Subject: Mobile welding robot for our hire fleet

We hire out welding equipment to steel fabricators, and they keep asking for a robot that comes to the job. Please design a mobile cobot welding cart: a six-axis arm with a MIG torch, wire feeder, welding source and controller on one wheeled deck. We will take 150 a year. Hirers drag these carts over rough floors, knock them and rarely read instructions.

The tool face must get 1.0 m beyond the cart's front edge at about 900 mm height, carry 10 kg, and repeat a taught seam within 0.2 mm. Our other tools fit ISO 9409-1-50-4-M6. It welds at up to 350 A with 1.2 mm wire, fed at 20 m/min. We stock 15 kg spools, 270 mm across and 100 mm wide, with a 52 mm bore. Sites give us 400 V three-phase, 32 A sockets; the machine is to be rated 15 kW. Mains and work leads must stow on the cart.

Leaving out the arm, it may take up 1.3 m by 1.8 m, and it must stay under 500 kg for our tail lifts. One person pushes it: the handle must take 400 N of push and 500 N downward. Everything but the wheels must clear the floor by 50 mm when it rolls. At work it must stand firm on floors that are 10 mm out of flat. Our drivers strap it down on both sides, with 5 kN in each strap, from any direction.

Grinding dust and splashes are normal, so the arm needs IP54. There must be an emergency stop near the work and one with the operator. If the power fails, the arm must stay where it is, and a trapped person must be freed without mains.

Our maker is a sheet-metal and machining shop. It can't heat-treat aluminium, and won't build hard moulds or dies for this number.

---

**What the brief asks of arm and chassis**

The worst pose is the arm stretched level. J2 to J5 is 710 + 640 = 1,350 mm, and the tool face lies 137 mm further, at 1,487 mm. The payload puts 10 × 9.81 × 1.49 = 146 N m on the shoulder. The arm beyond J2 is estimated at 29 kg with its centre 0.65 m out, which adds 185 N m. J2 must hold about 330 N m lastingly. The chassis must not tip or rock under that, yet it must roll, fit a van and take straps.

**Where the arm stands**

In the middle of the 1,500 mm deck, the arm would lose 750 mm over its own cart and reach only 737 mm past the edge. A longer arm would cure that, but every joint would grow. So the pedestal stands 290 mm behind the front edge, which leaves 1,197 mm. J2 is 930 mm over the floor, near the working height. Source, controller and mains box go to the rear as counterweight, with the feeder between.

Mounting the feeder on the elbow would shorten the wire's path. But spool and wire weigh 15.7 kg, and at 0.71 m they add 109 N m. J2 would then need about 440 N m, more than its 420. The feeder stays on the deck, and a long torch lead runs up outside the arm.

**Rolling and standing are separate jobs**

Standing on its tyres, the cart would have a 670 mm track under an arm of 1,487 mm. Each 0.1 mm of tyre give would become 0.2 mm at the tool, the whole allowance. So seven M24 levelling feet carry the cart at work: three on each side, 1,010 mm apart, and one on the centre line.

Stretched over the front feet, payload and arm tip with about 10 × 1.30 + 29 × 0.47 = 27 kg·m. The other 350 kg, centred at the deck's middle or behind it, hold with 350 × 0.645 = 226 kg·m.

To roll, the feet wind up about 75 mm. The middle stem needs a 30 mm hole in its cross member for that. Two rigid and two swivel casters, 175 mm in diameter and rated 300 kg each, take over.

The 8 mm deck is welded to two 100 × 60 × 3 rails and four cross members, two of them on either side of the pedestal's axis. The pedestal is two bent 4 mm shells on a 15 mm foot with eight M12 bolts. J2's peak of 800 N m pulls three of them with 800 / (3 × 0.286) = 930 N each.

**Straps and handle**

Each lashing lug is 20 mm plate, 59 mm wide, welded to rail, deck and rim. The worst pull is along the cart, at the hole's lower edge 50 mm under the rail. In 12 mm plate it would give 5,000 × 50 / 1,416 mm³ = 177 MPa on average across the lug, against 235 for S235: too little margin for a cart that could break loose in the van. In 20 mm plate it gives 5,000 × 50 / 3,933 mm³ = 64 MPa. The straps' hooks must still pass the 20 mm hole and reach round the plate, which is to be tried with the drivers' own.

If the handle's 45 × 45 × 3 brace took the push alone, it would see 400 × 216 / 6,600 mm³ = 13 MPa. The downward load at the tube's end gives it 500 × 150 / 6,600 = 11 MPa. The rack's rear post, taking the push alone, would see 400 × 758 / 7,000 = 43 MPa at the deck, against 235.

**Six drives of one pattern**

Every joint has a frameless 48 V motor, a hat-type strain wave reducer with a crossed roller bearing, a spring-applied brake, two encoders and a drive board, all round a hollow shaft. A geared motor beside each joint would leave the harness outside, where hirers catch it.

- J1 and J2: 4.7 N m × 120 × 0.75 = 423 N m, listed at 420 for J2, against 330. J1 lifts nothing, but its output bearing takes J2's tilting moment, so it has the same size 40 reducer.
- J3: 2.2 × 120 × 0.75 = 198 N m, listed at 195. The payload needs 10 × 9.81 × 0.777 = 76, and the forearm about 35.
- J4 to J6: 0.55 × 100 × 0.75 = 41 N m, listed at 40. With a 10 kg load centred 150 mm ahead of the tool face, J4 sees 10 × 9.81 × 0.316 = 31 N m plus the hand's weight, which has still to be worked out and may take 9. J2 then needs 346 N m and J3 126. A load centred much further out must be lighter.

The brakes hold 7 × 120 = 840 N m at J2, 3.2 × 120 = 384 at J3 and 0.6 × 100 = 60 from J4 on. The second encoder reads the output itself, so wind-up in the reducer doesn't hide. One step of 20 bits is 2π × 1,487 / 2²⁰ = 0.009 mm at the tool.

**Links without dies**

The bent links must enclose a drive at one end or both. Welded tube would warp round the drives' seats, and die casting is ruled out. So eight links are sand-cast in A356, each round one core, with walls of mostly 4 to 5 mm, and machined where they meet other pieces. J2's full peak gives the upper tube about 800,000 / 89,000 mm³ = 9 MPa, so strength doesn't set the wall. The threads for the reducers' screws need T6, which an outside heat treater gives before machining.

Base, hubs, flanges and motor housings are turned from 6061 or 7075. Shafts are 42CrMo4 with ground bearing seats. The arm's caps, the torch stay and the gear fence are printed in PA12, which needs no mould. Cases and panels are laser-cut and bent, mostly from 2 mm DC01. Powder alone would leave the laser's sharp edges under it, so every edge that a hand can reach is rounded to 0.5 mm before coating, which costs shop time. Frames are sawn S235 box section.

**Feeding the wire**

Two driven rolls share one pinion. Each 60 N spring acts through a lever of 71 : 15, so it presses the wire with 284 N. At a friction of 0.3, both rolls pull 2 × 284 × 0.3 = 170 N. That takes 170 × 0.018 × 20/32 = 1.9 N m from a motor rated 3. At 350 rpm the wire runs at 24 m/min. The drive block is live, so it stands on an acetal plate and its motor screws pass insulating bushes.

**Power, stops and leads**

The inverter draws 15,000 / (1.73 × 400) = 22 A, the arm's supply 4 A and the logic 1 A: 27 A of the 32.

One stop button is on the pedestal's face toward the work, the other on the pendant. Either takes the mains off the inverter and lets the motors stop the arm. After 0.5 s the 48 V drops and the brakes close on a standing arm. A battery buffer can open one chosen brake while a button on the pedestal is held. It lifts nothing, and the freed link sinks slowly. To free someone caught under it, the boards must also drive that joint slowly upward from the battery; whether its 3 A are enough must be worked out before release.

The arm's harness passes through the hollow shafts. Up to J3 it has three 2.5 mm² cores a pole for 42 A. Over the torch, its lead is held in a bend of 140 mm radius. Mains and work leads lie coiled in a tray under the deck.

**Assembly and service**

Chassis, pedestal and rack come first, then cabinet, source, feeder and panels. The arm is built from the base outward and is plugged in through a hatch in the pedestal. The source slides out at the side. A drive is changed whole, by parting its joint. The spigots from J4 outward use a compound that releases when warmed; those of the upper arm are epoxied for good.

**Check against the brief**

- 150 a year without moulds or dies: met. Castings go out for T6. Not costed.
- 1.0 m past the edge: met, 1,197 mm.
- 10 kg on the ISO face: met by calculation at J2 and J3, with the load's centre up to 150 mm ahead; at J4 it hangs on the hand's weight.
- ISO 9409-1-50-4-M6: four M6 on 50 mm, met. But the flange's pin stands 4 mm proud, and tools without a hole for it don't seat. It must move to the torch adapter.
- 0.2 mm repeatability: to be tested.
- 350 A: to be tested. 20 m/min: met, 24. Spool: met; 300 mm spools don't fit the cover.
- 32 A: met, 27 A. 15 kW: the arc takes 350 × 32 = 11.2 kW, the arm's supply up to 2 and the logic 0.24. Whether all losses fit in the 1.6 left must be worked out from the source's efficiency, then tested.
- Leads stowed: met.
- 1.3 × 1.8 m: met, 1,160 mm over the foot pads and 1,618 mm over the handle.
- 500 kg: 380 kg estimated, to be weighed.
- Handle: met by calculation. One person's push over rough floors: to be tested. Straps: 64 MPa on average in the lugs; to be tested with the drivers' hooks and a pull along the cart, since the rail holds each lug by one edge and the stress there is above the average.
- 50 mm clearance: met, about 64 under the swivel casters' forks and 75 under the feet. Floors 10 mm out: met; the stems have about 16 mm of downward travel.
- IP54: lip seals and O-rings at every joint and cap; to be tested, through a leak-test port in the shoulder.
- Two stops: met. Holding without power: met by calculation. Release without mains: open for someone under the arm, otherwise to be tested.

One weak spot stays open. The outside torch lead limits the wrist before its joints do, so the controller needs tighter limits there, which aren't set yet.

Others can hurt someone and must change before release. Joint limits are kept by software, without hard stops. Contact is sensed from encoders and motor current, without torque sensors. Both must run as two-channel safety functions, and that need is missed: in each joint one board reads both encoders and reports over one bus. How a second, independent channel reads the joints and trips the safety relay has still to be worked out, and the model has no such channel. The arm's force on a person must be measured, which may cost speed.

design.py (build123d, millimetres) builds the pieces and their assembly, and ends with product, the parts list, where each made piece names the folder of its shop programs. Its other words: bodies: what moves as one, the first standing still; joins: how the copies of a body hold; joints: a tree, each at 0 in the pose drawn; couples: gears, screws, belts and cables; cables: drawn only; order: each copy with the way it comes from, and how far; show: about six seconds of the product at work; yearly: how many are made in a year; spec: the ratings, loads, sizes and flows of such a product; drives: what moves each axis; tools: tool points with their payload. Part 1 of 6:

FILE: design.py
"""Mobile cobot welding cart: a six-axis arm with MIG torch, wire feeder, welding source and controller on a wheeled deck."""
import math
from collections import defaultdict
from contextlib import contextmanager
from dataclasses import dataclass

from build123d import *


# ---------------------------------------------------------------- fasteners
PITCH = {3: 0.5, 4: 0.7, 5: 0.8, 6: 1.0, 8: 1.25, 10: 1.5, 12: 1.75, 16: 2.0, 20: 2.5, 24: 3.0}
CLEAR = {3: 3.4, 4: 4.5, 5: 5.5, 6: 6.6, 8: 9.0, 10: 11.0, 12: 13.5, 16: 17.5, 20: 22.0, 24: 26.0}
CAP_HEAD = {3: 5.5, 4: 7.0, 5: 8.5, 6: 10.0, 8: 13.0, 10: 16.0, 12: 18.0}  # ISO 4762
COUNTERBORE = {3: 6.5, 4: 8.0, 5: 10.0, 6: 12.0, 8: 15.0, 10: 18.0}
BUTTON_HEAD = {3: (5.7, 1.65), 4: (7.6, 2.2), 5: (9.5, 2.75), 6: (10.5, 3.3), 8: (14.0, 4.4)}  # ISO 7380
SUNK_HEAD = 2.24  # ISO 10642, times the thread
HEXAGON = {8: (13, 5.3, 6.8), 10: (16, 6.4, 8.4), 12: (18, 7.5, 10.8), 16: (24, 10, 14.8), 24: (36, 15, 21.5)}  # flats, bolt head, nut
WASHER = {8: (8.4, 16, 1.6), 10: (10.5, 20, 2), 12: (13, 24, 2.5), 24: (25, 44, 4)}  # ISO 7089
LOCK_NUT = {5: (8, 4.7, 6.2), 8: (13, 6.8, 9.2), 12: (18, 10.8, 14.4)}  # ISO 7040: flats, hexagon, height
CLINCH_HOLE, CLINCH_STUD, RIVET_NUT = 6.4, (5, 15), (7, 11)  # what gives sheet and tube walls their M5 threads
LEAD_IN = 0.5  # chamfer on bores, spigots and shaft ends
SLIP = 0.04  # play of a pilot, taken off the shaft
SPIGOT_PLAY = 0.14  # of a large spigot in a casting; between two links it is the bond line
BOND = 0.06  # play of a bonded seat
TIGHT, SEATED = 0.02, 0.01  # interference of a press fit, and of a bearing's ring

X, Y, Z = Vector(1, 0, 0), Vector(0, 1, 0), Vector(0, 0, 1)
ON_FLOOR = (Align.CENTER, Align.CENTER, Align.MIN)
CORNER = (Align.MIN, Align.MIN, Align.MIN)
ORIGIN = Location()


# ---------------------------------------------------------------- sketches
def sin(degrees):
    return math.sin(math.radians(degrees))


def cos(degrees):
    return math.cos(math.radians(degrees))


def tan(degrees):
    return math.tan(math.radians(degrees))


def polar(radius, degrees):
    return radius * cos(degrees), radius * sin(degrees)


def outline(points, plane=Plane.XY):
    """A face through (u, v) corners. A third number rounds its corner, or chamfers it if it is negative."""
    corners, spans = [Vector(p[0], p[1]) for p in points], []
    for k, (point, corner) in enumerate(zip(points, corners)):
        size = point[2] if len(point) > 2 else 0
        back, on = ((corners[(k + s) % len(corners)] - corner).normalized() for s in (-1, 1))
        half = back.get_angle(on) / 2
        run = size / tan(half) if size > 0 else -size
        crown = corner + (back + on).normalized() * (size / sin(half) - size) if size > 0 else None
        spans.append((corner + back * run, crown, corner + on * run))
    edges = []
    for (start, crown, end), following in zip(spans, spans[1:] + spans[:1]):
        if (end - start).length > 1e-6:
            edges.append(Edge.make_line(start, end) if crown is None else Edge.make_three_point_arc(start, crown, end))
        if (following[0] - end).length > 1e-6:
            edges.append(Edge.make_line(end, following[0]))
    face = Face(Wire(edges))
    return plane * (face if face.normal_at().Z > 0 else -face)


def profile(points):
    """The half section of a round piece, from (radius, z) corners."""
    return outline(points, Plane.XZ)


def ring(inside, outside, z0, z1, edge=0):
    """The half section of a plain ring between two diameters."""
    return profile([(inside / 2, z0), (outside / 2, z0, -edge), (outside / 2, z1, -edge), (inside / 2, z1)])


def beside(path, distance, radius=None):
    """The path moved to its left; with a radius, that of the path's own bends, the corners are rounded to suit."""
    points = [Vector(*p) for p in path]
    ways = [(b - a).normalized() for a, b in zip(points, points[1:])]
    moved = []
    for point, before, after in zip(points, ways[:1] + ways, ways + ways[-1:]):
        at = point + Z.cross(before + after) * (distance / (1 + before.dot(after)))
        turn = before.cross(after).Z
        moved.append((at.X, at.Y, radius - math.copysign(1, turn) * distance if radius and abs(turn) > 1e-9 else 0))
    return moved


def folded(path, thickness, plane, radius=None):
    """The section of a bent sheet whose metal lies to the left of the path; radius is the inner one of its bends."""
    middle = [p[:2] for p in beside(path, thickness / 2)]
    neutral = (radius or thickness) + thickness / 2
    return outline(beside(middle, -thickness / 2, neutral) + beside(middle, thickness / 2, neutral)[::-1], plane)


def across_y(y):
    """The plane at that y, drawn in x and z; it faces -y."""
    return Plane.XZ.offset(-y)


def across_x(x):
    """The plane at that x, drawn in y and z; it faces +x."""
    return Plane.YZ.offset(x)


# ---------------------------------------------------------------- holes
@dataclass(frozen=True)
class Hole:
    """A line of a piece's hole table. The place lies on the face, with z out of the metal."""
    kind: str
    place: Location
    d: float
    depth: float
    through: bool = False
    pitch: float = None  # if not coarse


HOLE_TABLE = []


def facing(way, points):
    return [Location(Plane(tuple(point), z_dir=way)) for point in points]


def bolt_circle(place, diameter, count, first=None):
    first = 180 / count if first is None else first
    return [place * Pos(*polar(diameter / 2, first + 360 * k / count)) for k in range(count)]


def radial(place, radius, angles):
    """Places on a cylinder about the place's z, looking outward."""
    return [place * Rot(0, 0, angle) * Pos(radius, 0, 0) * Rot(0, 90, 0) for angle in angles]


def sunk(places, depth):
    return [place * Pos(0, 0, -depth) for place in places]


def flipped(places):
    return [place * Rot(180, 0, 0) for place in places]


def within(frame, places):
    return [frame.inverse() * place for place in places]


def hole_shape(hole, proud=0.5):
    """Blind threads are drilled three pitches deeper, and blind holes end in the drill's point; a socket ends in a twist drill's."""
    r, floor = hole.d / 2, -hole.depth
    if hole.kind == "countersink":
        corners = [(r + 4 * proud, 4 * proud), (r - hole.depth, floor), (0, floor)]
    elif hole.through or hole.kind in ("counterbore", "bore"):
        corners = [(r, proud), (r, floor - proud * hole.through), (0, floor - proud * hole.through)]
    elif hole.kind in ("tap", "ream"):
        core, end = (r - PITCH[hole.d] / 2, floor - 3 * PITCH[hole.d]) if hole.kind == "tap" else (r - 0.1, floor - 1)
        corners = [(r, proud), (r, floor), (core, floor), (core, end), (0, end - core * tan(20))]
    else:
        corners = [(r, proud), (r, floor), (0, floor - r * tan(31 if hole.kind == "socket" else 20))]
    return Solid.revolve(profile([(0, corners[0][1]), *corners]), 360, Axis.Z)


def holes(kind, places, d, depth, through=False, pitch=None):
    rows = [Hole(kind, place, d, depth, through, pitch) for place in places]
    HOLE_TABLE.extend(rows)
    tool = hole_shape(rows[0])
    add([row.place * tool for row in rows], mode=Mode.SUBTRACT)


def drill(places, d, depth, through=True):
    holes("drill", places, d, depth, through)


def tap(places, d, depth, through=False, pitch=None):
    holes("tap", places, d, depth, through, pitch)


def ream(places, d, depth, through=True):
    holes("ream", places, d, depth, through)


def counterbore(places, d, depth):
    holes("counterbore", places, d, depth)


def countersink(places, screw):
    d = round(SUNK_HEAD * screw + 0.1, 1)
    holes("countersink", places, d, (d - CLEAR[screw]) / 2)


def bore(place, d, depth, through=False):
    holes("bore", [place], d, depth, through)


def pierce(places, d, thickness):
    """Holes that come with the outline: cut in the flat, printed, or in a bought part."""
    perforate(places, Face(Wire.make_circle(d / 2)), thickness)


def perforate(places, opening, thickness):
    tool = Pos(0, 0, -thickness - 0.2) * Solid.extrude(opening, Z * (thickness + 0.4))
    add([place * tool for place in places], mode=Mode.SUBTRACT)


def threads(places, d, length, male=False, pitch=None):
    """The threads of a bought part, for product."""
    return [{"male": male, "d": d, "pitch": pitch or PITCH[d], "from": list(place.position), "to": list(end.position)}
            for place, end in zip(places, sunk(places, length))]


# ---------------------------------------------------------------- standard parts
def hex_socket(z, flats, depth):
    corners = [polar(flats / 2 / cos(30), 60 * k) for k in range(6)]
    extrude(outline(corners, Plane.XY.offset(z)), -depth, mode=Mode.SUBTRACT)


def make_cap_screw(d, length):
    r = CAP_HEAD[d] / 2
    with BuildPart() as screw:
        revolve(profile([(0, -length), (d / 2, -length, -0.1 * d), (d / 2, 0), (r, 0), (r, d, -0.08 * d), (0, d)]), Axis.Z)
        hex_socket(d, 0.8 * d, 0.55 * d)
    return screw.part


def make_button_screw(d, length):
    head, high = BUTTON_HEAD[d]
    with BuildPart() as screw:
        revolve(profile([(0, -length), (d / 2, -length, -0.1 * d), (d / 2, 0), (head / 2, 0), (head / 2, 0.15 * high),
                         (0.43 * head, 0.45 * high), (0.42 * d, high), (0, high)]), Axis.Z)
        hex_socket(high, 0.6 * d, 0.55 * high)
    return screw.part


def make_sunk_screw(d, length):
    r = SUNK_HEAD * d / 2
    with BuildPart() as screw:
        revolve(profile([(0, -length), (d / 2, -length, -0.1 * d), (d / 2, d / 2 - r), (r, 0), (0, 0)]), Axis.Z)
        hex_socket(0, 0.6 * d, 0.4 * d)
    return screw.part


def make_set_screw(d, length):
    with BuildPart() as screw:
        revolve(profile([(0, -length), (d / 2, -length, -0.12 * d), (d / 2, 0), (0, 0)]), Axis.Z)
        hex_socket(0, 0.5 * d, 0.5 * d)
    return screw.part


def make_bolt(d, length):
    flats, high, _ = HEXAGON[d]
    with BuildPart() as bolt:
        with BuildSketch():
            RegularPolygon(flats / 2, 6, major_radius=False)
        extrude(amount=high)
        revolve(profile([(0, -length), (d / 2, -length, -0.05 * d), (d / 2, 0), (0, 0)]), Axis.Z)
    return bolt.part


def make_nut(d, flats=None, high=None):
    with BuildPart() as nut:
        with BuildSketch():
            RegularPolygon((flats or HEXAGON[d][0]) / 2, 6, major_radius=False)
            Circle(d / 2, mode=Mode.SUBTRACT)
        extrude(amount=high or HEXAGON[d][2])
    return nut.part


def make_lock_nut(d):
    flats, hexagon, high = LOCK_NUT[d]
    with BuildPart() as nut:
        add(make_nut(d, flats, hexagon))
        revolve(profile([(d / 2, hexagon), (0.47 * flats, hexagon), (0.4 * flats, high), (d / 2, high)]), Axis.Z)
    return nut.part


def make_clinch_nut():
    with BuildPart() as nut:
        revolve(profile([(2.5, -0.9), (CLINCH_HOLE / 2, -0.9), (CLINCH_HOLE / 2, 0), (4.35, 0), (4.35, 2), (2.5, 2)]), Axis.Z)
    return nut.part


def make_clinch_stud():
    d, length = CLINCH_STUD
    with BuildPart() as stud:
        revolve(profile([(0, 0), (d / 2, 0), (d / 2, length, -0.6), (0, length)]), Axis.Z)
    return stud.part


def make_rivet_nut():
    """Flush with the wall."""
    d, length = RIVET_NUT
    with BuildPart() as nut:
        revolve(profile([(2.8, 0), (d / 2, 0), (d / 2, -length, -0.3), (2.5, -length), (2.5, -5), (2.8, -5)]), Axis.Z)  # without the bulge that setting raises
    return nut.part


def make_ring(inside, outside, z0, z1):
    with BuildPart() as part:
        revolve(ring(inside, outside, z0, z1), Axis.Z)
    return part.part


def make_washer(d):
    inside, outside, thick = WASHER[d]
    return make_ring(inside, outside, 0, thick)


def make_dowel(d, length):
    with BuildPart() as pin:
        revolve(ring(0, d, 0, length, 0.1 * d), Axis.Z)
    return pin.part


def make_grooved_pin(d, length):
    """ISO 8740; its three ridges bite into the hole."""
    with BuildPart() as pin:
        revolve(ring(0, d + 0.08, 0, length, 0.1 * d), Axis.Z)  # drawn round, over the ridges
    return pin.part


def make_diamond_pin(d, length, shank):
    """Round where it is pressed in; beyond, relieved along x, so that it only clocks the other piece."""
    with BuildPart() as pin:
        revolve(profile([(0, 0), ((d + TIGHT) / 2, 0, -0.1 * d), ((d + TIGHT) / 2, shank), (d / 2 - 0.01, shank), (d / 2 - 0.01, length, -0.1 * d), (0, length)]), Axis.Z)
        for s in (-d, d):
            extrude(outline([(0.3 * s, 0), (0.1 * s, d / 2), (s, d / 2), (s, -d / 2), (0.1 * s, -d / 2)], Plane.XY.offset(shank)), length, dir=Z, mode=Mode.SUBTRACT)
    return pin.part


def make_output_pin(d, length):
    return make_diamond_pin(d, length, length - DOWEL_REACH - OUTPUT_PLATE)


def make_earth_stud():
    """A weld stud with its toothed washer, ring lug and nut."""
    with BuildPart() as stud:
        revolve(profile([(0, 0), (6, 0), (6, 2), (2.5, 2), (2.5, 10, -0.5), (0, 10)]), Axis.Z)
        with BuildSketch(Plane.XY.offset(2)):
            RegularPolygon(4, 6, major_radius=False)
        extrude(amount=4)
    return stud.part


def make_bearing_ring(sizes, inner):
    inside, outside, wide = sizes
    split = inside + 0.32 * (outside - inside)
    return make_ring(inside, split, 0, wide) if inner else make_ring(split + 0.1, outside, 0, wide)


FLANGE = 7  # motor housing's flange, between the link and the reducer
SEAL_WIDTH, SEAL_STRETCH, LIP_SQUEEZE = 5, 1.6, 0.4
FRONT_LIP = 2
REAR_FLANGE, REAR_SPIGOT, REAR_LIP = 7, 3, 3
WAVE_WASHER = 0.5
HOUSING_WALL = 6.5
PILOT_LENGTH = 8
ENCODER_RING, RING_GAP = 3, 1.5  # width of a code ring, and the air between the two; both lie wholly in the encoder head, clear of the board's pins
BOARD_THICK = 1.6
HAT_BRIM, DIAPHRAGM = 3, 0.5  # flexspline's flange, and the disc inside it
REGISTER, REGISTER_PLAY = 1.5, 0.02  # the housing's spigot in that flange, which centres the reducer on the rotor
TAIL_BEARING, INNER_SEAL = 4, 7  # widths of the bearing and the seal between rotor and output tube
TUBE_STEP, TUBE_PLAY, TUBE_PRESS = 1, 0.02, 0.05  # the output tube's ends under its ground body; that body under its size; its interference in the flange
OUTPUT_PLATE, OUTPUT_PILOT, SPLINE_PILOT = 4, 5, 2
DOWEL_REACH = 6  # a diamond pin is pressed into each driven link on the bench; its relieved end passes the output flange, and slips so far into the circular spline
GENERATOR_WEB = 4
SHAFT_NOSE = FLANGE + 4  # front end of the rotor shaft
SEAM = 0.5  # gap between two links
SEAL_ROOM = 6  # a skirt's bore over the housing's flange
LEAD_ANGLES = {"motor": 60, "brake": 48, "encoder": 37}  # the leads share one slot, between the screws
STAND_OFF = 3  # room for the pins under the drive board
BRAKE_PILOT, HEAD_PILOT, HUB_GAP = 2, 2, 0.3  # lengths of the spigots that centre the brake in the rear flange and the encoder head in the brake; air round the disc's hub
BRIDGE_RIM, BRIDGE_GAP, BRIDGE_SCREW_SEAT = 1.5, 0.5, 5  # the heat bridge stands out over the rear flange, and clear of brake and encoder head; its screws are sunk
GAP_PAD, GAP_PAD_SPAN = 3.5, 130  # free thickness of the pad under the power stage, and degrees of the bridge that it covers
GROOVE_DEPTH, GROOVE_WIDTH = 0.76, 1.4  # of an O-ring's groove, times its cord


@dataclass(frozen=True)
class Motor:
    """A frameless motor with its shaft, brake, encoders and drive board. z = 0 is the face of the link that carries it; the output looks to +z."""
    name: str
    stator: float
    rotor: float
    stack: float
    coil: float
    bearing: tuple
    shaft_bore: float
    tube: float
    tube_bore: float
    tail_bearing: float  # outside
    inner_seal: float  # outside
    brake_length: float
    encoder_length: float
    board: float
    board_hole: float
    board_circle: float
    lead_hole: float
    sockets: tuple  # x, y and turn on the board: harness in, harness out, motor, brake, encoder
    plugs: tuple

    journal = property(lambda m: m.bearing[0])
    rotor_seat = property(lambda m: m.journal + 3)
    tail = property(lambda m: m.journal - 1)
    tube_end = property(lambda m: m.tube - TUBE_STEP)
    body = property(lambda m: m.stator + 2 * HOUSING_WALL)
    brake = property(lambda m: m.stator)
    code_ring = property(lambda m: m.journal + 8)
    brake_pilot = property(lambda m: m.bearing[1] - 4)
    head_pilot = property(lambda m: m.code_ring + 4)
    head = property(lambda m: m.board_circle + 10)
    z_bridge = property(lambda m: m.z_board + STAND_OFF)
    nose_circle = property(lambda m: (m.journal + m.shaft_bore) / 2)
    z_web = property(lambda m: -m.bearing[2] - WAVE_WASHER)
    z_stator = property(lambda m: m.z_web - m.coil - 1)
    z_rear = property(lambda m: m.z_stator - m.stack - m.coil - 1 - REAR_SPIGOT)
    z_rear_bearing = property(lambda m: m.z_rear + REAR_SPIGOT - m.bearing[2])
    z_brake = property(lambda m: m.z_rear - REAR_FLANGE)
    rear_journal = property(lambda m: (m.z_brake + 1, m.z_rear + REAR_SPIGOT))
    z_encoder = property(lambda m: m.z_brake - m.brake_length)
    z_board = property(lambda m: m.z_encoder - m.encoder_length)
    z_tube = property(lambda m: m.z_board + STAND_OFF)
    z_tail = property(lambda m: m.z_tube + ENCODER_RING + RING_GAP)

    def rear_screws(self, z=None):
        return bolt_circle(rearward(self.z_brake if z is None else z), self.stator + HOUSING_WALL, 4)

    def brake_screws(self):
        return bolt_circle(rearward(self.z_brake - 4), self.board_circle, 3, 30)

    def board_screws(self, z):
        return bolt_circle(rearward(z), self.board_circle, 3, 0)

    def nose_screws(self, z):
        return bolt_circle(Pos(0, 0, z), self.nose_circle, 4)

    def lead_way(self, lead, z):
        return Pos(*polar(self.board_circle / 2, LEAD_ANGLES[lead]), z)

    def lead_slot(self, plane):
        r, first, last = self.board_circle / 2, LEAD_ANGLES["encoder"], LEAD_ANGLES["motor"]
        with BuildSketch(mode=Mode.PRIVATE) as slot:
            SlotArc(Edge.make_circle(r, start_angle=first, end_angle=last), self.lead_hole)
        return plane * slot.face()


def rearward(z):
    return Pos(0, 0, z) * Rot(180, 0, 0)


SOCKETS = ("in", "out", "motor", "brake", "encoder")
LARGE_SOCKETS = ((4, 40, 0), (30, 21, 270), (0.5, -31, 0), (9, -16, 0), (35, -11.5, 90))
MEDIUM_SOCKETS = ((3.5, 28, 0), (27.5, 14, 0), *LARGE_SOCKETS[2:])
SMALL_SOCKETS = ((0, 23, 0), (14.5, 13, 0), (0, -25, 0), (24.5, -7.5, 0), (0, -17.5, 0))
POWER_PLUG, PHASE_PLUG, HARNESS_PLUG, MOTOR_PLUG = (23.8, 12, 23), (18.1, 12, 23), (12.6, 7.4, 14), (12.6, 4.4, 13)  # each in its socket
BRAKE_PLUG, ENCODER_PLUG = (5.8, 4.2, 10), (10.8, 4.2, 10)
PLUG_NAMES = {POWER_PLUG: "Power plug", PHASE_PLUG: "Phase plug", HARNESS_PLUG: "Harness plug", MOTOR_PLUG: "Motor plug", BRAKE_PLUG: "Brake plug", ENCODER_PLUG: "Encoder plug"}
LARGE_PLUGS, MEDIUM_PLUGS, SMALL_PLUGS = ((*power, BRAKE_PLUG, ENCODER_PLUG) for power in ((POWER_PLUG, POWER_PLUG, PHASE_PLUG), (POWER_PLUG, HARNESS_PLUG, PHASE_PLUG), (HARNESS_PLUG, HARNESS_PLUG, MOTOR_PLUG)))
HARNESS = (9.5, 5.5)  # PTFE cores in a braid, with the CAN pair: 3 x 2.5 mm2 a pole up to J3, 2 x 0.75 in the wrist
PLUG_RISE = 7  # the wires leave a plug's top, and turn within that height
MEGA_FIT = {POWER_PLUG: 4, PHASE_PLUG: 3}  # pins in each of the two rows
SOCKET_PEGS, SOCKET_PINS = (10.35, -2.35), (5.7, 0.85)  # Mega-Fit: what the pegs span over the pins, the pins' pitch, and how far each is off the middle
LARGE = Motor("Large", stator=104, rotor=60, stack=38, coil=6, bearing=(40, 52, 7), shaft_bore=28, tube=25, tube_bore=20, tail_bearing=32, inner_seal=42,
              brake_length=20, encoder_length=10, board=110, board_hole=20, board_circle=65, lead_hole=7, sockets=LARGE_SOCKETS, plugs=LARGE_PLUGS)
MEDIUM = Motor("Medium", stator=78, rotor=46, stack=30, coil=6, bearing=(30, 42, 7), shaft_bore=19, tube=17, tube_bore=13, tail_bearing=23, inner_seal=35,
               brake_length=16, encoder_length=10, board=86, board_hole=20, board_circle=65, lead_hole=7, sockets=MEDIUM_SOCKETS, plugs=MEDIUM_PLUGS)
SMALL = Motor("Small", stator=52, rotor=34, stack=16, coil=5, bearing=(25, 37, 7), shaft_bore=14, tube=12, tube_bore=9, tail_bearing=18, inner_seal=28,
              brake_length=13, encoder_length=10, board=62, board_hole=10, board_circle=44, lead_hole=5, sockets=SMALL_SOCKETS, plugs=SMALL_PLUGS)


@dataclass(frozen=True)
class Gear:
    """A hat-type strain wave reducer with its crossed roller bearing, and the faces of the links that it joins."""
    name: str
    size: int
    ratio: int
    motor: Motor
    outside: float
    outer_circle: float
    output: float
    inner_circle: float
    inner_count: int
    screw: int
    cup: float
    height: float
    race: float
    flange: float
    spigot: float
    pilot: float
    seat: float  # thickness of the carrying link's flange
    web: float  # thickness of the driven link's web
    outer_length: int
    inner_length: int

    z_race = property(lambda g: FLANGE + HAT_BRIM + g.race)
    z_spline = property(lambda g: FLANGE + g.height)
    z_output = property(lambda g: g.z_spline + OUTPUT_PLATE)
    z_generator = property(lambda g: g.z_spline - SPLINE_PILOT - 1.5)
    raceway = property(lambda g: (g.outer_circle + g.inner_circle) / 2)
    spline_bore = property(lambda g: g.cup + 2)
    skirt = property(lambda g: g.flange + SEAL_ROOM)
    dowel = property(lambda g: g.screw)
    cord = property(lambda g: 1.5 if g.size > 25 else 1)  # the reducer's two O-rings lie inside its rings of screws
    hat_ring = property(lambda g: math.ceil(g.raceway + 1.5))
    spline_ring = property(lambda g: g.spline_bore + 2)

    def outer_screws(self, place):
        return bolt_circle(place, self.outer_circle, 12)

    def inner_screws(self, place):
        return bolt_circle(place, self.inner_circle, self.inner_count)

    def dowel_place(self, place):
        return [place * Pos(-self.inner_circle / 2, 0)]


# The sizes follow the tilting moment on each output bearing: J1 bears what J2 lifts, and J4 carries the whole forearm, 110 N m with the payload.
SIZE_40 = Gear("Shoulder", 40, 120, LARGE, outside=170, outer_circle=158, output=135, inner_circle=122, inner_count=12, screw=6, cup=100, height=53, race=30,
               flange=170, spigot=144, pilot=60, seat=12, web=12, outer_length=50, inner_length=45)
SIZE_32 = Gear("Elbow", 32, 120, MEDIUM, outside=142, outer_circle=132, output=110, inner_circle=100, inner_count=12, screw=5, cup=80, height=44, race=24,
               flange=142, spigot=120, pilot=50, seat=12, web=12, outer_length=45, inner_length=40)
SIZE_25 = Gear("Forearm", 25, 100, SMALL, outside=110, outer_circle=102, output=85, inner_circle=77, inner_count=12, screw=4, cup=63, height=38, race=22,
               flange=110, spigot=88, pilot=40, seat=10, web=10, outer_length=40, inner_length=35)
SIZE_17 = Gear("Wrist", 17, 100, SMALL, outside=80, outer_circle=74, output=60, inner_circle=54, inner_count=8, screw=3, cup=42, height=32, race=17,
               flange=80, spigot=66, pilot=28, seat=9, web=8, outer_length=35, inner_length=30)


def motor_housing_profile(g):
    m, c = g.motor, -LEAD_IN
    seat, spigot, register = m.bearing[1] / 2, (g.spigot - SPIGOT_PLAY) / 2, (g.raceway - REGISTER_PLAY) / 2
    body = [(spigot, -PILOT_LENGTH, c), (m.body / 2, -PILOT_LENGTH), (m.body / 2, m.z_rear, c)] if g.spigot > m.body + 2 else [(spigot, m.z_rear, c)]
    return [(seat, FLANGE + REGISTER, c), (register, FLANGE + REGISTER, -0.3), (register, FLANGE), (g.flange / 2, FLANGE, c), (g.flange / 2, 0, c), (spigot, 0), *body,
            (m.stator / 2, m.z_rear, c), (m.stator / 2, m.z_stator), (m.stator / 2 - 2, m.z_stator),
            (m.stator / 2 - 2, m.z_web), (seat + 0.015, m.z_web, c), (seat + 0.015, 0), (seat - 1.5, 0), (seat - 1.5, FRONT_LIP), (seat, FRONT_LIP)]


def make_motor_housing(g):
    with BuildPart() as housing:
        revolve(profile(motor_housing_profile(g)), Axis.Z)
        drill(g.outer_screws(Pos(0, 0, FLANGE)), CLEAR[g.screw], FLANGE)
        tap(sunk(g.motor.rear_screws(), REAR_FLANGE), 3, 7)
    return housing.part


def make_rear_flange(m):
    c, seat, spigot = -LEAD_IN, (m.bearing[1] - SEATED) / 2, (m.stator - SLIP) / 2
    inner = m.z_rear + REAR_SPIGOT
    with BuildPart() as flange:
        revolve(profile([(seat, inner, c), (spigot, inner, c), (spigot, m.z_rear), (m.body / 2, m.z_rear), (m.body / 2, m.z_brake, c),
                         (m.brake_pilot / 2, m.z_brake, -0.3), (m.brake_pilot / 2, m.z_brake + REAR_LIP), (seat, m.z_brake + REAR_LIP)]), Axis.Z)
        drill(m.rear_screws(), CLEAR[3], REAR_FLANGE)
        tap(sunk(m.brake_screws(), 4), 3, REAR_FLANGE + REAR_SPIGOT, through=True)
        drill(flipped([m.lead_way("motor", m.z_brake)]), m.lead_hole, REAR_FLANGE + REAR_SPIGOT)
    return flange.part


def rotor_shaft_profile(m, stock=0):
    c, edge, seat = -LEAD_IN, -0.3 - stock, m.rotor_seat / 2
    journal, nest = (m.journal + SEATED) / 2 + stock, (m.tail_bearing - SEATED) / 2 - stock
    tail, shoulder = m.rear_journal
    return [(m.shaft_bore / 2, SHAFT_NOSE, c), (journal, SHAFT_NOSE, c - stock), (journal, m.z_web), (seat, m.z_web), (seat, m.z_stator + 3),
            (seat + 1.5, m.z_stator + 3), (seat + 1.5, m.z_stator), (seat, m.z_stator), (seat, shoulder, -0.3), (journal, shoulder),
            (journal, tail, edge), (m.tail / 2, tail), (m.tail / 2, m.z_tail, c), (nest, m.z_tail, edge), (nest, m.z_tail + TAIL_BEARING),
            (m.shaft_bore / 2, m.z_tail + TAIL_BEARING)]


def make_rotor_shaft(m):
    """Its three bearing seats are ground. The shaft seal runs on the front one, which is free of lead, to ISO 6194."""
    with BuildPart() as shaft:
        revolve(profile(rotor_shaft_profile(m)), Axis.Z)
        tap(m.nose_screws(SHAFT_NOSE), 3, 7)
    return shaft.part


def make_stator(m):
    top, bottom = m.z_stator, m.z_stator - m.stack
    iron, copper, gap = (m.stator - BOND) / 2, m.stator / 2 - 3, m.rotor / 2 + 0.5
    with BuildPart() as stator:
        revolve(profile([(gap, top), (gap + 1, top), (gap + 1, top + m.coil, 2), (copper, top + m.coil, 2), (copper, top), (iron, top), (iron, bottom),
                         (copper, bottom), (copper, bottom - m.coil, 2), (gap + 1, bottom - m.coil, 2), (gap + 1, bottom), (gap, bottom)]), Axis.Z)
    return stator.part


def make_rotor(m):
    return make_ring(m.rotor_seat + BOND, m.rotor, m.z_stator - m.stack, m.z_stator)


def brake_disc(m):
    return m.board_circle - 9


def make_brake_body(m):
    """Magnet body, armature and pressure plate of the spring-applied brake. Its spigot sits in the bore behind the rotor's bearing, and its back has the encoder head's recess."""
    hub, disc, pilot, recess = m.tail / 2 + 3 + HUB_GAP, brake_disc(m) / 2 + 0.5, (m.brake_pilot - SLIP) / 2, m.head_pilot / 2
    with BuildPart() as brake:
        revolve(profile([(hub, m.z_brake + BRAKE_PILOT), (pilot, m.z_brake + BRAKE_PILOT, -0.3), (pilot, m.z_brake), (m.brake / 2, m.z_brake), (m.brake / 2, m.z_encoder),
                         (recess, m.z_encoder, -0.2), (recess, m.z_encoder + HEAD_PILOT + 0.5), (hub, m.z_encoder + HEAD_PILOT + 0.5), (hub, m.z_brake - 4.2),
                         (disc, m.z_brake - 4.2), (disc, m.z_brake - 1.8), (hub, m.z_brake - 1.8)]), Axis.Z)
        pierce(m.brake_screws(), CLEAR[3], 4)
        pierce(sunk(m.brake_screws(), 4 - m.brake_length), COUNTERBORE[3], m.brake_length - 4.2)
        pierce(m.board_screws(m.z_encoder), 3, 8)
        pierce([m.lead_way("motor", m.z_brake)], m.lead_hole, m.brake_length)
    return brake.part


def make_brake_disc(m):
    inside, hub, disc = (m.tail + BOND) / 2, m.tail / 2 + 3, brake_disc(m) / 2
    with BuildPart() as brake:
        revolve(profile([(inside, m.z_brake + 1), (hub, m.z_brake + 1), (hub, m.z_brake - 2), (disc, m.z_brake - 2), (disc, m.z_brake - 4),
                         (hub, m.z_brake - 4), (hub, m.z_brake - 10), (inside, m.z_brake - 10)]), Axis.Z)
    return brake.part


def make_motor_code_ring(m):
    return make_ring(m.tail + BOND, m.code_ring, m.z_tail, m.z_tail + ENCODER_RING)


def make_output_code_ring(m):
    return make_ring(m.tube_end + BOND, m.code_ring, m.z_tube, m.z_tube + ENCODER_RING)


def make_encoder_head(m):
    """Reads both code rings, and spaces the drive board off the brake."""
    inside, pilot = (m.code_ring + 1) / 2, (m.head_pilot - SLIP) / 2
    with BuildPart() as head:
        revolve(profile([(inside, m.z_bridge), (m.head / 2, m.z_bridge), (m.head / 2, m.z_encoder), (pilot, m.z_encoder), (pilot, m.z_encoder + HEAD_PILOT, -0.3), (inside, m.z_encoder + HEAD_PILOT)]), Axis.Z)
        with Locations(m.board_screws(m.z_board + STAND_OFF)):
            Cylinder(3.25, STAND_OFF, align=ON_FLOOR)
        pierce(m.board_screws(m.z_board), CLEAR[3], m.encoder_length)
        extrude(m.lead_slot(Plane.XY.offset(m.z_encoder)), m.encoder_length, dir=-Z, mode=Mode.SUBTRACT)
    return head.part


def make_heat_bridge(m):
    """A cup over the brake. It takes the power stage's heat from the gap pad to the rear flange, and so through the motor housing into the link."""
    c, outside, inside, eye = -LEAD_IN, m.body / 2 + BRIDGE_RIM, m.brake / 2 + BRIDGE_GAP, m.head / 2 + BRIDGE_GAP
    with BuildPart() as bridge:
        revolve(profile([(inside, m.z_brake, c), (outside, m.z_brake, c), (outside, m.z_bridge, c), (eye, m.z_bridge), (eye, m.z_encoder - BRIDGE_GAP), (inside, m.z_encoder - BRIDGE_GAP)]), Axis.Z)
        counterbore(m.rear_screws(m.z_bridge), COUNTERBORE[3], BRIDGE_SCREW_SEAT)
        drill(m.rear_screws(m.z_bridge + BRIDGE_SCREW_SEAT), CLEAR[3], m.z_brake - m.z_bridge - BRIDGE_SCREW_SEAT)
    return bridge.part


def make_gap_pad(m):
    """Under the transistors, shunts and electrolytics, between two of the board's posts; the board's screws squeeze it."""
    with BuildPart() as pad:
        add(Rot(0, 0, 180 - GAP_PAD_SPAN / 2) * Solid.revolve(ring(m.head + 2 * BRIDGE_GAP, m.board, m.z_bridge - GAP_PAD, m.z_bridge), GAP_PAD_SPAN, Axis.Z))
    return pad.part


def make_drive_board(m):
    """The bare board; its parts stand on z > 0, away from the motor."""
    with BuildPart() as board:
        with BuildSketch():
            Circle(m.board / 2)
            Circle(m.board_hole / 2, mode=Mode.SUBTRACT)
            with PolarLocations(m.board_circle / 2, 3):
                Circle(1.6, mode=Mode.SUBTRACT)
            for (x, y, turn), size in zip(m.sockets, m.plugs):
                if size in MEGA_FIT:
                    socket, (pitch, off) = Pos(x, y) * Rot(0, 0, turn), SOCKET_PINS
                    with Locations(socket * Pos(0, SOCKET_PEGS[1])), GridLocations(pitch * (MEGA_FIT[size] - 1) + SOCKET_PEGS[0], 0, 2, 1):
                        Circle(1.5, mode=Mode.SUBTRACT)
                    with Locations(socket * Pos(0, off)), GridLocations(pitch, pitch, MEGA_FIT[size], 2):
                        Circle(0.9, mode=Mode.SUBTRACT)
        extrude(amount=BOARD_THICK)
        extrude(m.lead_slot(Plane(rearward(0))), BOARD_THICK, dir=Z, mode=Mode.SUBTRACT)
    return board.part


def make_board_plug(size):
    """A keyed socket with its plug and latch."""
    wide, deep, high = size
    with BuildPart() as body:
        Box(wide, deep, 0.6 * high, align=ON_FLOOR)
        Box(wide - 1.2, deep - 1.2, high, align=ON_FLOOR)
        with Locations((0, deep / 2, 0.4 * high)):
            Box(wide / 3, 1.6, 0.4 * high, align=ON_FLOOR)
    return body.part


def make_harness_grip(m):
    """A slit bush, squeezed 3% in the board's middle. It holds the harness, so that the joint's twist stays in the tube and off the plug."""
    inside, r, collar = HARNESS[m is SMALL] / 2, 1.03 * m.board_hole / 2, m.board_hole / 2 + 0.5
    with BuildPart() as grip:
        revolve(profile([(inside, 0), (r, 0, -0.3), (r, BOARD_THICK), (collar, BOARD_THICK), (collar, BOARD_THICK + 5, -0.5), (inside, BOARD_THICK + 5)]), Axis.Z)
    return grip.part


def make_tail_bearing(m, inner):
    return make_bearing_ring((m.tube, m.tail_bearing, TAIL_BEARING), inner)


def make_lip_seal(shaft, bore, z0, z1):
    inside, outside = shaft / 2 - LIP_SQUEEZE, bore / 2
    with BuildPart() as seal:
        revolve(profile([(outside, z0), (outside, z1), (outside - 1.5, z1), (outside - 1.5, z0 + 1.5), (inside + 2, z0 + 1.5),
                         (inside + 1.5, z1 - 0.8), (inside, z1 - 0.8), (inside + 0.8, z0)]), Axis.Z)
    return seal.part


def make_shaft_seal(m):
    return make_lip_seal(m.journal, m.bearing[1], FRONT_LIP, FLANGE - 0.2)


def make_inner_seal(m):
    """In the wave generator's hub, on the output tube: it keeps the grease out of the hollow shaft, and so off brake and encoders."""
    return make_lip_seal(m.tube, m.inner_seal, -INNER_SEAL, 0)


def make_joint_seal(g):
    """Stretched over the housing's flange; its lip runs in the next link's skirt."""
    inside, back, lip, top = (g.flange - SEAL_STRETCH) / 2, g.flange / 2 + 1.6, g.skirt / 2 + LIP_SQUEEZE, 1 + SEAL_WIDTH
    with BuildPart() as seal:
        revolve(profile([(inside, 1.5), (back, 1.5), (back, top - 2), (lip - 0.5, 2), (lip, 2.5), (back, top), (inside, top)]), Axis.Z)
    return seal.part


def make_wave_washer(m):
    return make_ring(m.bearing[1] - 5, m.bearing[1] - 0.5, -WAVE_WASHER, 0)


def make_o_ring(inside, cord):
    with BuildPart() as seal:
        Torus((inside + cord) / 2, cord / 2)
    return seal.part


def face_groove(inside, cord, z, way):
    """For an O-ring of that bore, sunk up (1) or down (-1) from a face."""
    spare = (GROOVE_WIDTH - 1) * cord
    revolve(ring(inside - spare, inside + 2 * cord + spare, *sorted((z, z + way * GROOVE_DEPTH * cord))), Axis.Z, mode=Mode.SUBTRACT)


def make_flexspline(g):
    cup, top, brim = g.cup / 2, g.z_spline - SPLINE_PILOT - 1, FLANGE + HAT_BRIM
    with BuildPart() as hat:
        revolve(profile([(cup, top), (cup + 0.9, top), (cup + 0.9, brim), (g.outside / 2, brim), (g.outside / 2, FLANGE), (g.raceway / 2, FLANGE),
                         (g.raceway / 2, brim - DIAPHRAGM), (cup, brim - DIAPHRAGM)]), Axis.Z)
        pierce(g.outer_screws(Pos(0, 0, FLANGE + HAT_BRIM)), CLEAR[g.screw], HAT_BRIM)
        face_groove(g.hat_ring, g.cord, FLANGE, 1)
    return hat.part


def crossed_rollers(g, play):
    """The V of the raceway, from the bottom up."""
    r, middle = g.raceway / 2 + play, g.z_race - g.race / 2
    return [(r, middle - 2), (r + 2, middle), (r, middle + 2)]


def make_outer_race(g):
    r, bottom = g.raceway / 2 + 0.05, FLANGE + HAT_BRIM
    with BuildPart() as race:
        revolve(profile([(r, bottom), *crossed_rollers(g, 0.05), (r, g.z_race), (g.outside / 2, g.z_race), (g.outside / 2, bottom)]), Axis.Z)
        pierce(g.outer_screws(Pos(0, 0, g.z_race)), CLEAR[g.screw], g.race)
    return race.part


def make_inner_race(g):
    r, bottom, top = g.raceway / 2, FLANGE + HAT_BRIM + 1, g.z_race + 1
    with BuildPart() as race:
        revolve(profile([(r, bottom), *crossed_rollers(g, 0), (r, top), (g.cup / 2 + 2, top), (g.cup / 2 + 2, bottom)]), Axis.Z)
        pierce(g.inner_screws(Pos(0, 0, top)), g.screw, 2 * g.screw + 3)
    return race.part


def make_circular_spline(g):
    top = Pos(0, 0, g.z_spline)
    with BuildPart() as spline:
        revolve(ring(g.spline_bore, g.output, g.z_race + 1, g.z_spline), Axis.Z)
        pierce(g.inner_screws(top), CLEAR[g.screw], g.z_spline - g.z_race)
        pierce(g.dowel_place(top), g.dowel, DOWEL_REACH + 1)
        face_groove(g.spline_ring, g.cord, g.z_spline, -1)
    return spline.part


def make_wave_generator(g):
    m, top, seal = g.motor, g.z_generator, g.motor.inner_seal / 2
    hub, web = m.journal / 2 + 2, SHAFT_NOSE + GENERATOR_WEB
    cam = top - 0.17 * g.cup
    with BuildPart() as generator:
        revolve(profile([(m.shaft_bore / 2, SHAFT_NOSE), (m.journal / 2 + 0.02, SHAFT_NOSE), (m.journal / 2 + 0.02, SHAFT_NOSE - 2), (hub + 2, SHAFT_NOSE - 2), (hub + 2, cam),
                         (g.cup / 2 - 0.05, cam), (g.cup / 2 - 0.05, top), (seal, top, -LEAD_IN), (seal, top - INNER_SEAL), (seal - 0.8, top - INNER_SEAL), (seal - 0.8, web),
                         (m.shaft_bore / 2, web)]), Axis.Z)
        pierce(m.nose_screws(web), CLEAR[3], GENERATOR_WEB)
    return generator.part


def make_output_flange(g):
    c, inside = -LEAD_IN, g.motor.tube_end / 2
    pilot, register = (g.pilot - SLIP) / 2, (g.spline_bore - SLIP) / 2
    top, bottom = g.z_output + OUTPUT_PILOT, g.z_spline - SPLINE_PILOT
    with BuildPart() as flange:
        revolve(profile([(inside, top, c), (pilot, top, c), (pilot, g.z_output), (g.output / 2, g.z_output, -0.3), (g.output / 2, g.z_spline, -0.3),
                         (register, g.z_spline), (register, bottom, c), (inside, bottom)]), Axis.Z)
        drill(g.inner_screws(Pos(0, 0, g.z_output)), CLEAR[g.screw], OUTPUT_PLATE)
        drill(g.dowel_place(Pos(0, 0, g.z_output)), g.dowel + 0.2, OUTPUT_PLATE)
    return flange.part


def output_tube_profile(g, body):
    m, top, shoulder = g.motor, g.z_output + OUTPUT_PILOT, g.z_spline - SPLINE_PILOT
    inside, pressed, bonded, ring_seat = m.tube_bore / 2, (m.tube_end + TUBE_PRESS) / 2, m.tube_end / 2, m.z_tube + ENCODER_RING
    return [(inside, m.z_tube), (bonded, m.z_tube, -0.3), (bonded, ring_seat), (body / 2, ring_seat), (body / 2, shoulder), (pressed, shoulder), (pressed, top, -0.3), (inside, top)]


def make_output_tube(g):
    """Carries the output's angle back to the encoder, and guards the harness from the rotor. Seal and tail bearing run on its ground body; flange and code ring stop on its shoulders."""
    with BuildPart() as tube:
        revolve(profile(output_tube_profile(g, g.motor.tube - TUBE_PLAY)), Axis.Z)
    return tube.part


def make_harness_liner(g):
    """Keeps the harness off the output tube's edges."""
    m = g.motor
    outside = m.tube_bore - BOND
    return make_ring(outside - 1, outside, m.z_tube - 1, g.z_output + OUTPUT_PILOT + 1)


# ================================================================ arm
BASE_AT = Vector(-460, 0, 625)
BASE_HEIGHT, BASE_FOOT, BASE_CIRCLE = 83, 228, 196
SHOULDER_HEIGHT = 305  # J2 over the base's face
SHOULDER_OFFSET = 285  # upper arm's root from the J1 axis
UPPER_ARM, UPPER_LEAN = 710, 12  # J2 to J3; the tube leans back toward the J1 axis
FOREARM = 640  # J3 to J5
FOREARM_OFFSET = -85  # J4 axis from the J1 axis
WRIST_SEAM = 375  # from J3
UPPER_TILT, FOREARM_DROOP, TOOL_TILT, TOOL_TURN = 35, 2, 42, 65
UPPER_SLANT = UPPER_ARM / cos(UPPER_LEAN)
ELBOW_OFFSET = SHOULDER_OFFSET - UPPER_ARM * tan(UPPER_LEAN)


@dataclass(frozen=True)
class Knuckle:
    """A hollow link that bends: leg A runs along +x from the origin, leg B at an angle to it in the x-y plane, where the mould parts."""
    ball: float  # radius where the legs cross
    angle: float
    a_length: float
    a_radius: float
    b_length: float
    b_radius: float
    throat: float  # blend inside the bend
    heel: float  # blend outside it; 1 is a ball
    wall: float
    b_shift: float = 0  # leg B's end, moved toward leg A

    def end(self, leg, depth=0):
        """The place on a leg's end face, z outward."""
        way = X if leg == "A" else Vector(*polar(1, self.angle))
        at = way * self.a_length if leg == "A" else way * self.b_length + way.cross(Z) * self.b_shift
        return Location(Plane(at - way * depth, x_dir=Z, z_dir=way))

    def driven(self):
        """The frame of the drive whose output carries leg A."""
        return self.end("A", -SEAM) * Rot(180, 0, 0)


SHOULDER = Knuckle(ball=92, angle=90, a_length=SHOULDER_HEIGHT - BASE_HEIGHT, a_radius=92, b_length=104, b_radius=95, throat=8, heel=1.45, wall=5)
ROOT = Knuckle(ball=98, angle=90 - UPPER_LEAN, a_length=SHOULDER_OFFSET - SHOULDER.b_length - SEAM, a_radius=95, b_length=126, b_radius=84, throat=12, heel=0.9, wall=5)
ELBOW = Knuckle(ball=81, angle=90 + UPPER_LEAN, a_length=ELBOW_OFFSET - SEAM, a_radius=80, b_length=182, b_radius=79, throat=16, heel=1.1, wall=5)
FORE_ELBOW = Knuckle(ball=73, angle=90, a_length=-FOREARM_OFFSET, a_radius=80, b_length=144, b_radius=67, throat=6, heel=0.95, wall=5)
TIP_SHIFT = 22
WRIST = Knuckle(ball=44, angle=90, a_length=62, a_radius=44, b_length=FOREARM - WRIST_SEAM, b_radius=53, throat=4, heel=0.7, wall=4, b_shift=TIP_SHIFT)
HAND = Knuckle(ball=47, angle=90, a_length=92 - SEAM, a_radius=47, b_length=80, b_radius=47, throat=6, heel=1.0, wall=4)
CAP_LEVEL = {ROOT: (42, 88, 138), ELBOW: (34, 72, 116), FORE_ELBOW: (36, 52, 92)}  # ledge behind the origin, its end toward leg B, the opening
CAP_SCREWS = {ROOT: (76, (40, 140, 220, 320)), ELBOW: (63.5, (40, 150, 210, 320)), FORE_ELBOW: (52, (55, 120, 180, 240, 305))}
LEDGE, CAP_WALL, CAP_GAP, SPOT_FACE = 7, 3, 0.5, 2
CAP_CORD, CAP_SPIGOT, CAP_PLAY, CAP_LEAD_IN = 3, (4.5, 7.5), 0.5, 1  # each cap's O-ring; wall and length of the spigot that carries it, its play, and the opening's chamfer
TUBE_SEAT = 32
ROOT_SEAT, ELBOW_SEAT, WRIST_SEAT = 152, 140, 94
BLUE_RING, BAND, BAND_THICK = 10, 32, 0.8
TUBE_LENGTH = UPPER_SLANT - ROOT.b_length - ELBOW.b_length - BLUE_RING
FORE_LENGTH = WRIST_SEAM - FORE_ELBOW.b_length - SEAM
FORE_SEAT, FORE_SPIGOT = 110, 22
FORE_HUB, WRIST_HUB = (SIZE_25.z_output, 94), 12
GROOVE, GROOVE_SAW = 1.2, 32  # ring seams on the elbow, wide and deep; they run out with the saw
ELBOW_GROOVE, FORE_GROOVE = 42, 38  # from the J3 seam


def meet(a, b, c, d):
    """Where the line through a and b crosses the one through c and d."""
    return a + (b - a) * ((c - a).cross(d - c).Z / (b - a).cross(d - c).Z)

def skin(k, inset=0):
    """The link's smooth body: two tapering legs and the blend between them, each a pair of half shells through oval sections."""
    ends = []
    for leg, radius, side in (("A", k.a_radius, 1), ("B", k.b_radius, -1)):
        plane = Plane(k.end(leg, 1 if inset else 0))
        inward = Z.cross(plane.z_dir) * side
        ends.append((plane.origin + inward * (radius - inset), plane.origin - inward * (radius - inset), radius - inset, inward * (k.ball - inset)))
    (in_a, out_a, _, ball_a), (in_b, out_b, _, ball_b) = ends
    throat, heel = meet(in_a, ball_a, in_b, ball_b), meet(out_a, -ball_a, out_b, -ball_b)
    reach, flanks = k.heel * (k.ball - inset) / tan(k.angle / 2), []
    for inner, outer, radius, _ in ends:
        near_in = throat + (inner - throat).normalized() * min(k.throat + inset, (inner - throat).length - 0.5)
        near_out = heel + (outer - heel).normalized() * reach
        share = (near_in + near_out).length / (inner + outer).length
        flanks.append((near_in, near_out, k.ball - inset + (radius - k.ball + inset) * share, 1))
    first, last = ((*end[:3], 1) for end in ends)
    spans = [[first, flanks[0]], [flanks[0], (throat, heel, k.ball - inset, sin(k.angle / 2)), flanks[1]], [flanks[1], last]]
    faces = [Face.make_bezier_surface([[a, a + Z * (2 * side * half), b + Z * (2 * side * half), b] for a, b, half, _ in span],
                                      [[w, w / 3, w / 3, w] for *_, w in span]) for span in spans for side in (1, -1)]
    for a, b, half, _ in (first, last):
        rim = [Edge.make_bezier(a, a + Z * (2 * side * half), b + Z * (2 * side * half), b, weights=[1, 1 / 3, 1 / 3, 1]) for side in (1, -1)]
        faces.append(Face(Wire(rim)))
    return Solid(Shell(faces)).fix()


def plug(place, d, depth, proud=0):
    """A cylinder under a place."""
    return place * Pos(0, 0, -depth) * Solid.make_cylinder(d / 2, depth + proud)


def cap_block(k, grow=0):
    """What the cap takes off the back of a knuckle."""
    level, end, _ = CAP_LEVEL[k]
    size = 2 * k.ball + 40
    return Pos(grow - level - size, end + grow - size, -size / 2) * Solid.make_box(size, size, size)


def cap_face(k):
    return Location(Plane((-CAP_LEVEL[k][0], 0, 0), x_dir=Y, z_dir=-X))


def cap_screws(k):
    radius, angles = CAP_SCREWS[k]
    return [cap_face(k) * Pos(*polar(radius, angle)) for angle in angles]


def room(k):
    """The hollow of a knuckle, which leaves its flanges, webs and the cap's ledge standing."""
    depths = {SHOULDER: (SIZE_40.seat, SIZE_40.seat), ROOT: (driven_depth(SIZE_40), TUBE_SEAT + 4), ELBOW: (driven_depth(SIZE_32), TUBE_SEAT + 4),
              FORE_ELBOW: (SIZE_32.seat, SIZE_25.seat), WRIST: (SIZE_17.seat, FORE_SPIGOT + 3), HAND: (hub_depth() + 3, SIZE_17.seat)}[k]
    solid = [plug(k.end(leg), 2 * radius + 2, depth, 2) for leg, radius, depth in zip("AB", (k.a_radius, k.b_radius), depths)]
    hollow = skin(k, k.wall)
    for kept in solid + ([cap_block(k, LEDGE)] if k in CAP_LEVEL else []):
        hollow = hollow.cut(kept)
    return hollow


def driven_depth(g):
    return g.z_output - SEAM + g.web + SPOT_FACE


def hub_depth():
    return SIZE_17.z_output - SEAM + WRIST_HUB


def drive_seat(place, g):
    """The face that carries a drive: a pilot bore in a ring of threads."""
    bore(place, g.spigot, g.seat, through=True)
    tap(g.outer_screws(place), g.screw, g.seat, through=True)


def output_seat(k, g):
    """The skirt that hides a reducer, and the web that is screwed to its output."""
    frame, back = k.driven(), g.z_output + g.web
    bore(k.end("A"), g.skirt, g.z_output - SEAM)
    bore(k.end("A", g.z_output - SEAM), g.pilot, g.web + SPOT_FACE, through=True)
    drill(flipped(g.inner_screws(frame * Pos(0, 0, g.z_output))), CLEAR[g.screw], g.web + SPOT_FACE)
    counterbore(g.inner_screws(frame * Pos(0, 0, back + SPOT_FACE)), max(COUNTERBORE[g.screw], 10), SPOT_FACE)
    ream(flipped(g.dowel_place(frame * Pos(0, 0, g.z_output))), g.dowel, g.web + SPOT_FACE)


def cap_seat(k):
    add(cap_block(k), mode=Mode.SUBTRACT)
    bore(cap_face(k), CAP_LEVEL[k][2], LEDGE, through=True)
    add(cap_face(k) * hole_shape(Hole("countersink", ORIGIN, CAP_LEVEL[k][2] + 2 * CAP_LEAD_IN, 2 * CAP_LEAD_IN), 0.1), mode=Mode.SUBTRACT)
    tap(cap_screws(k), 4, LEDGE, through=True)


def ring_seam(place, radius, degrees):
    """A groove round a leg, or round the back of it."""
    groove = Solid.revolve(ring(2 * (radius - GROOVE), 2 * radius + 4, -GROOVE / 2, GROOVE / 2), degrees, Axis.Z)
    add(place * groove, mode=Mode.SUBTRACT)
    if degrees < 360:
        add([place * plug(Pos(*polar(radius - GROOVE + GROOVE_SAW / 2, angle), GROOVE / 2), GROOVE_SAW, GROOVE) for angle in (0, degrees)], mode=Mode.SUBTRACT)


def test_port():
    """For the leak test; a set screw shuts it."""
    return radial(SHOULDER.end("B", 18), SHOULDER.b_radius - 0.7, [0])


def make_shoulder():
    with BuildPart() as link:
        add(skin(SHOULDER))
        add(room(SHOULDER), mode=Mode.SUBTRACT)
        drive_seat(SHOULDER.end("A"), SIZE_40)
        drive_seat(SHOULDER.end("B"), SIZE_40)
        tap(test_port(), 4, SHOULDER.wall + 1, through=True)
    return link.part


ROOT_SKIN, ROOT_SPIGOT_WALL, ROOT_PIN = 85.6, 8, (6, 16)  # radius of the screws' heads; the wall that they go into; the dowel that clocks the tube
ROOT_PIN_ANGLE = 270


def root_screws(radius=ROOT_SKIN):
    """Round the back of the leg; no driver reaches the throat"""
    return radial(ROOT.end("B", TUBE_SEAT / 2), radius, [angle for angle in range(210, 391, 20) if angle != ROOT_PIN_ANGLE])


def root_pin(radius=ROOT_SKIN):
    return radial(ROOT.end("B", TUBE_SEAT / 2), radius, [ROOT_PIN_ANGLE])


def make_arm_root():
    with BuildPart() as link:
        add(skin(ROOT))
        add(room(ROOT), mode=Mode.SUBTRACT)
        output_seat(ROOT, SIZE_40)
        bore(ROOT.end("B"), ROOT_SEAT, TUBE_SEAT + 1)
        bore(ROOT.end("B", TUBE_SEAT + 1), ROOT_SEAT - 10, 3, through=True)
        countersink(root_screws(), 6)
        drill(root_screws(), CLEAR[6], ROOT_SKIN - ROOT_SEAT / 2)
        ream(root_pin(), ROOT_PIN[0], ROOT_SKIN - ROOT_SEAT / 2)
        cap_seat(ROOT)
    return link.part


BAND_SEAT = 2 * ELBOW.b_radius - 2


def band_screws():
    return radial(ELBOW.end("B", TUBE_SEAT / 2), BAND_SEAT / 2 - 0.3, range(15, 360, 30))


def make_elbow():
    with BuildPart() as link:
        add(skin(ELBOW))
        add(room(ELBOW), mode=Mode.SUBTRACT)
        output_seat(ELBOW, SIZE_32)
        bore(ELBOW.end("B"), ELBOW_SEAT, TUBE_SEAT + 1)
        bore(ELBOW.end("B", TUBE_SEAT + 1), ELBOW_SEAT - 10, 3, through=True)
        add(ELBOW.end("B") * Solid.revolve(ring(BAND_SEAT, BAND_SEAT + 10, -BAND, 1), 360, Axis.Z), mode=Mode.SUBTRACT)
        countersink(band_screws(), 5)
        drill(band_screws(), CLEAR[5], (BAND_SEAT - ELBOW_SEAT) / 2)
        ring_seam(ELBOW.end("A", ELBOW_GROOVE), ELBOW.a_radius, 360)
        cap_seat(ELBOW)
    return link.part


def make_forearm_root():
    with BuildPart() as link:
        add(skin(FORE_ELBOW))
        add(room(FORE_ELBOW), mode=Mode.SUBTRACT)
        drive_seat(FORE_ELBOW.end("A"), SIZE_32)
        drive_seat(FORE_ELBOW.end("B"), SIZE_25)
        ring_seam(FORE_ELBOW.end("A", FORE_GROOVE), FORE_ELBOW.ball + 3.5, 180)
        cap_seat(FORE_ELBOW)
    return link.part


def wrist_screws(radius=None):
    """Their heads follow the shell, which leans toward its tip."""
    lean = TIP_SHIFT * FORE_SPIGOT / 2 / WRIST.b_length
    return [radial(WRIST.end("B", FORE_SPIGOT / 2), radius or WRIST.b_radius - 0.7 - lean * sin(angle), [angle])[0] for angle in range(0, 360, 60)]


def make_wrist_shell():
    with BuildPart() as link:
        add(skin(WRIST))
        add(room(WRIST), mode=Mode.SUBTRACT)
        drive_seat(WRIST.end("A"), SIZE_17)
        bore(WRIST.end("B"), WRIST_SEAT, FORE_SPIGOT + 0.5)
        bore(WRIST.end("B", FORE_SPIGOT + 0.5), WRIST_SEAT - 8, 2.5, through=True)
        countersink(wrist_screws(), 4)
        drill(wrist_screws(), CLEAR[4], WRIST.b_radius + 1 - WRIST_SEAT / 2)
    return link.part


def hand_screws(radius=HAND.a_radius - 0.3):
    """In the frame of the J5 drive; none stands in the throat."""
    return radial(Pos(0, 0, SIZE_17.z_output + WRIST_HUB / 2), radius, (0, 180, 225, 270, 315))


def make_wrist_housing():
    screws = [HAND.driven() * place for place in hand_screws()]
    with BuildPart() as link:
        add(skin(HAND))
        add(room(HAND), mode=Mode.SUBTRACT)
        bore(HAND.end("A"), SIZE_17.skirt, hub_depth())
        bore(HAND.end("A", hub_depth()), SIZE_17.skirt - 8, 3, through=True)
        drive_seat(HAND.end("B"), SIZE_17)
        countersink(screws, 4)
        drill(screws, CLEAR[4], HAND.a_radius - SIZE_17.skirt / 2)
    return link.part


CAP_SEAT = 3  # plastic under the screw's head


def cap_ring(k):
    """Bore and place of a cap's O-ring."""
    return CAP_LEVEL[k][2] - 2 * CAP_CORD + 1, cap_face(k) * Pos(0, 0, -LEDGE / 2 - CAP_LEAD_IN / 2)


def make_cap(k):
    """Continues the knuckle's skin over the way to the drive. Its rim bears on the ledge all round, and its spigot seals in the opening."""
    (wall, length), opening, groove = CAP_SPIGOT, CAP_LEVEL[k][2], GROOVE_WIDTH * CAP_CORD / 2
    inside, outside, floor = opening - 2 * wall, opening - CAP_PLAY, opening - 2 * GROOVE_DEPTH * CAP_CORD
    bosses = [plug(place, 13, 1, k.ball) for place in cap_screws(k)] + [cap_face(k) * Solid.revolve(ring(inside, outside, -2, k.ball), 360, Axis.Z)]
    with BuildPart() as cap:
        add(skin(k))
        add(Pos(0, -CAP_GAP, 0) * cap_block(k), mode=Mode.INTERSECT)
        add(skin(k, CAP_WALL).cut(*bosses) & Pos(1, -CAP_GAP - CAP_WALL, 0) * cap_block(k), mode=Mode.SUBTRACT)
        add(cap_face(k) * Solid.revolve(profile([(inside / 2, 0), (inside / 2, -length), (outside / 2, -length, -LEAD_IN), (outside / 2, 0)]), 360, Axis.Z))
        add(cap_ring(k)[1] * Solid.revolve(ring(floor, opening, -groove, groove), 360, Axis.Z), mode=Mode.SUBTRACT)
        pierce(sunk(cap_screws(k), -CAP_SEAT), CLEAR[4], CAP_SEAT)
        pierce(sunk(cap_screws(k), -k.ball), COUNTERBORE[4], k.ball - CAP_SEAT - 0.2)
    return cap.part


TUBE_WALL = 5
HOLDER_STATIONS = {24: 220, 140: 222, 380: 258}  # cable holders, along the upper arm's tube and round it


def tube_radius(z):
    return ROOT.b_radius + (ELBOW.b_radius - ROOT.b_radius) * z / TUBE_LENGTH


def holder_places():
    slope = math.degrees(math.atan2(ROOT.b_radius - ELBOW.b_radius, TUBE_LENGTH))
    return [radial(Pos(0, 0, z), tube_radius(z), [angle])[0] * Rot(0, -slope, 0) for z, angle in HOLDER_STATIONS.items()]


def tube_threads():
    """The elbow's screws, in the tube's frame."""
    elbow = Pos(0, 0, TUBE_LENGTH + BLUE_RING) * Rot(0, 180, 0) * ELBOW.end("B").inverse()
    return sunk([elbow * place for place in band_screws()], (BAND_SEAT - ELBOW_SEAT) / 2 - 0.3)


def upper_tube_profile(stock=0):
    c, low, high = 0 if stock else -1, (ROOT_SEAT - SPIGOT_PLAY) / 2 + stock, (ELBOW_SEAT - SPIGOT_PLAY) / 2 + stock
    foot, top = -TUBE_SEAT - stock, TUBE_LENGTH + BLUE_RING + TUBE_SEAT + stock
    outer = [(low, foot, c), (low, -stock), (ROOT.b_radius, -stock), (ELBOW.b_radius, TUBE_LENGTH + stock), (high, TUBE_LENGTH + stock), (high, top, c)]
    inner = [(ELBOW_SEAT / 2 - 7, top), (ELBOW_SEAT / 2 - 7, TUBE_LENGTH, 10), (tube_radius(TUBE_LENGTH - 20) - TUBE_WALL, TUBE_LENGTH - 20, 10),
             (tube_radius(20) - TUBE_WALL, 20, 10), (ROOT_SEAT / 2 - ROOT_SPIGOT_WALL, 0, 10), (ROOT_SEAT / 2 - ROOT_SPIGOT_WALL, foot)]
    return outer, inner


def make_upper_tube():
    outer, inner = upper_tube_profile()
    with BuildPart() as tube:
        revolve(profile(outer + inner), Axis.Z)
        tap(tube_threads(), 5, 7, through=True)
        tap(within(ROOT.end("B"), root_screws(ROOT_SEAT / 2)), 6, ROOT_SPIGOT_WALL, through=True)
        ream(within(ROOT.end("B"), root_pin(ROOT_SEAT / 2)), ROOT_PIN[0], ROOT_SPIGOT_WALL)
        tap(holder_places(), 5, TUBE_WALL, through=True)
    return tube.part


def make_blue_ring():
    with BuildPart() as part:
        revolve(ring(ELBOW_SEAT + 0.2, 2 * ELBOW.b_radius + 3, 0, BLUE_RING, 0.8), Axis.Z)
    return part.part


BAND_OPENING = 0.5  # degrees between the band's ends
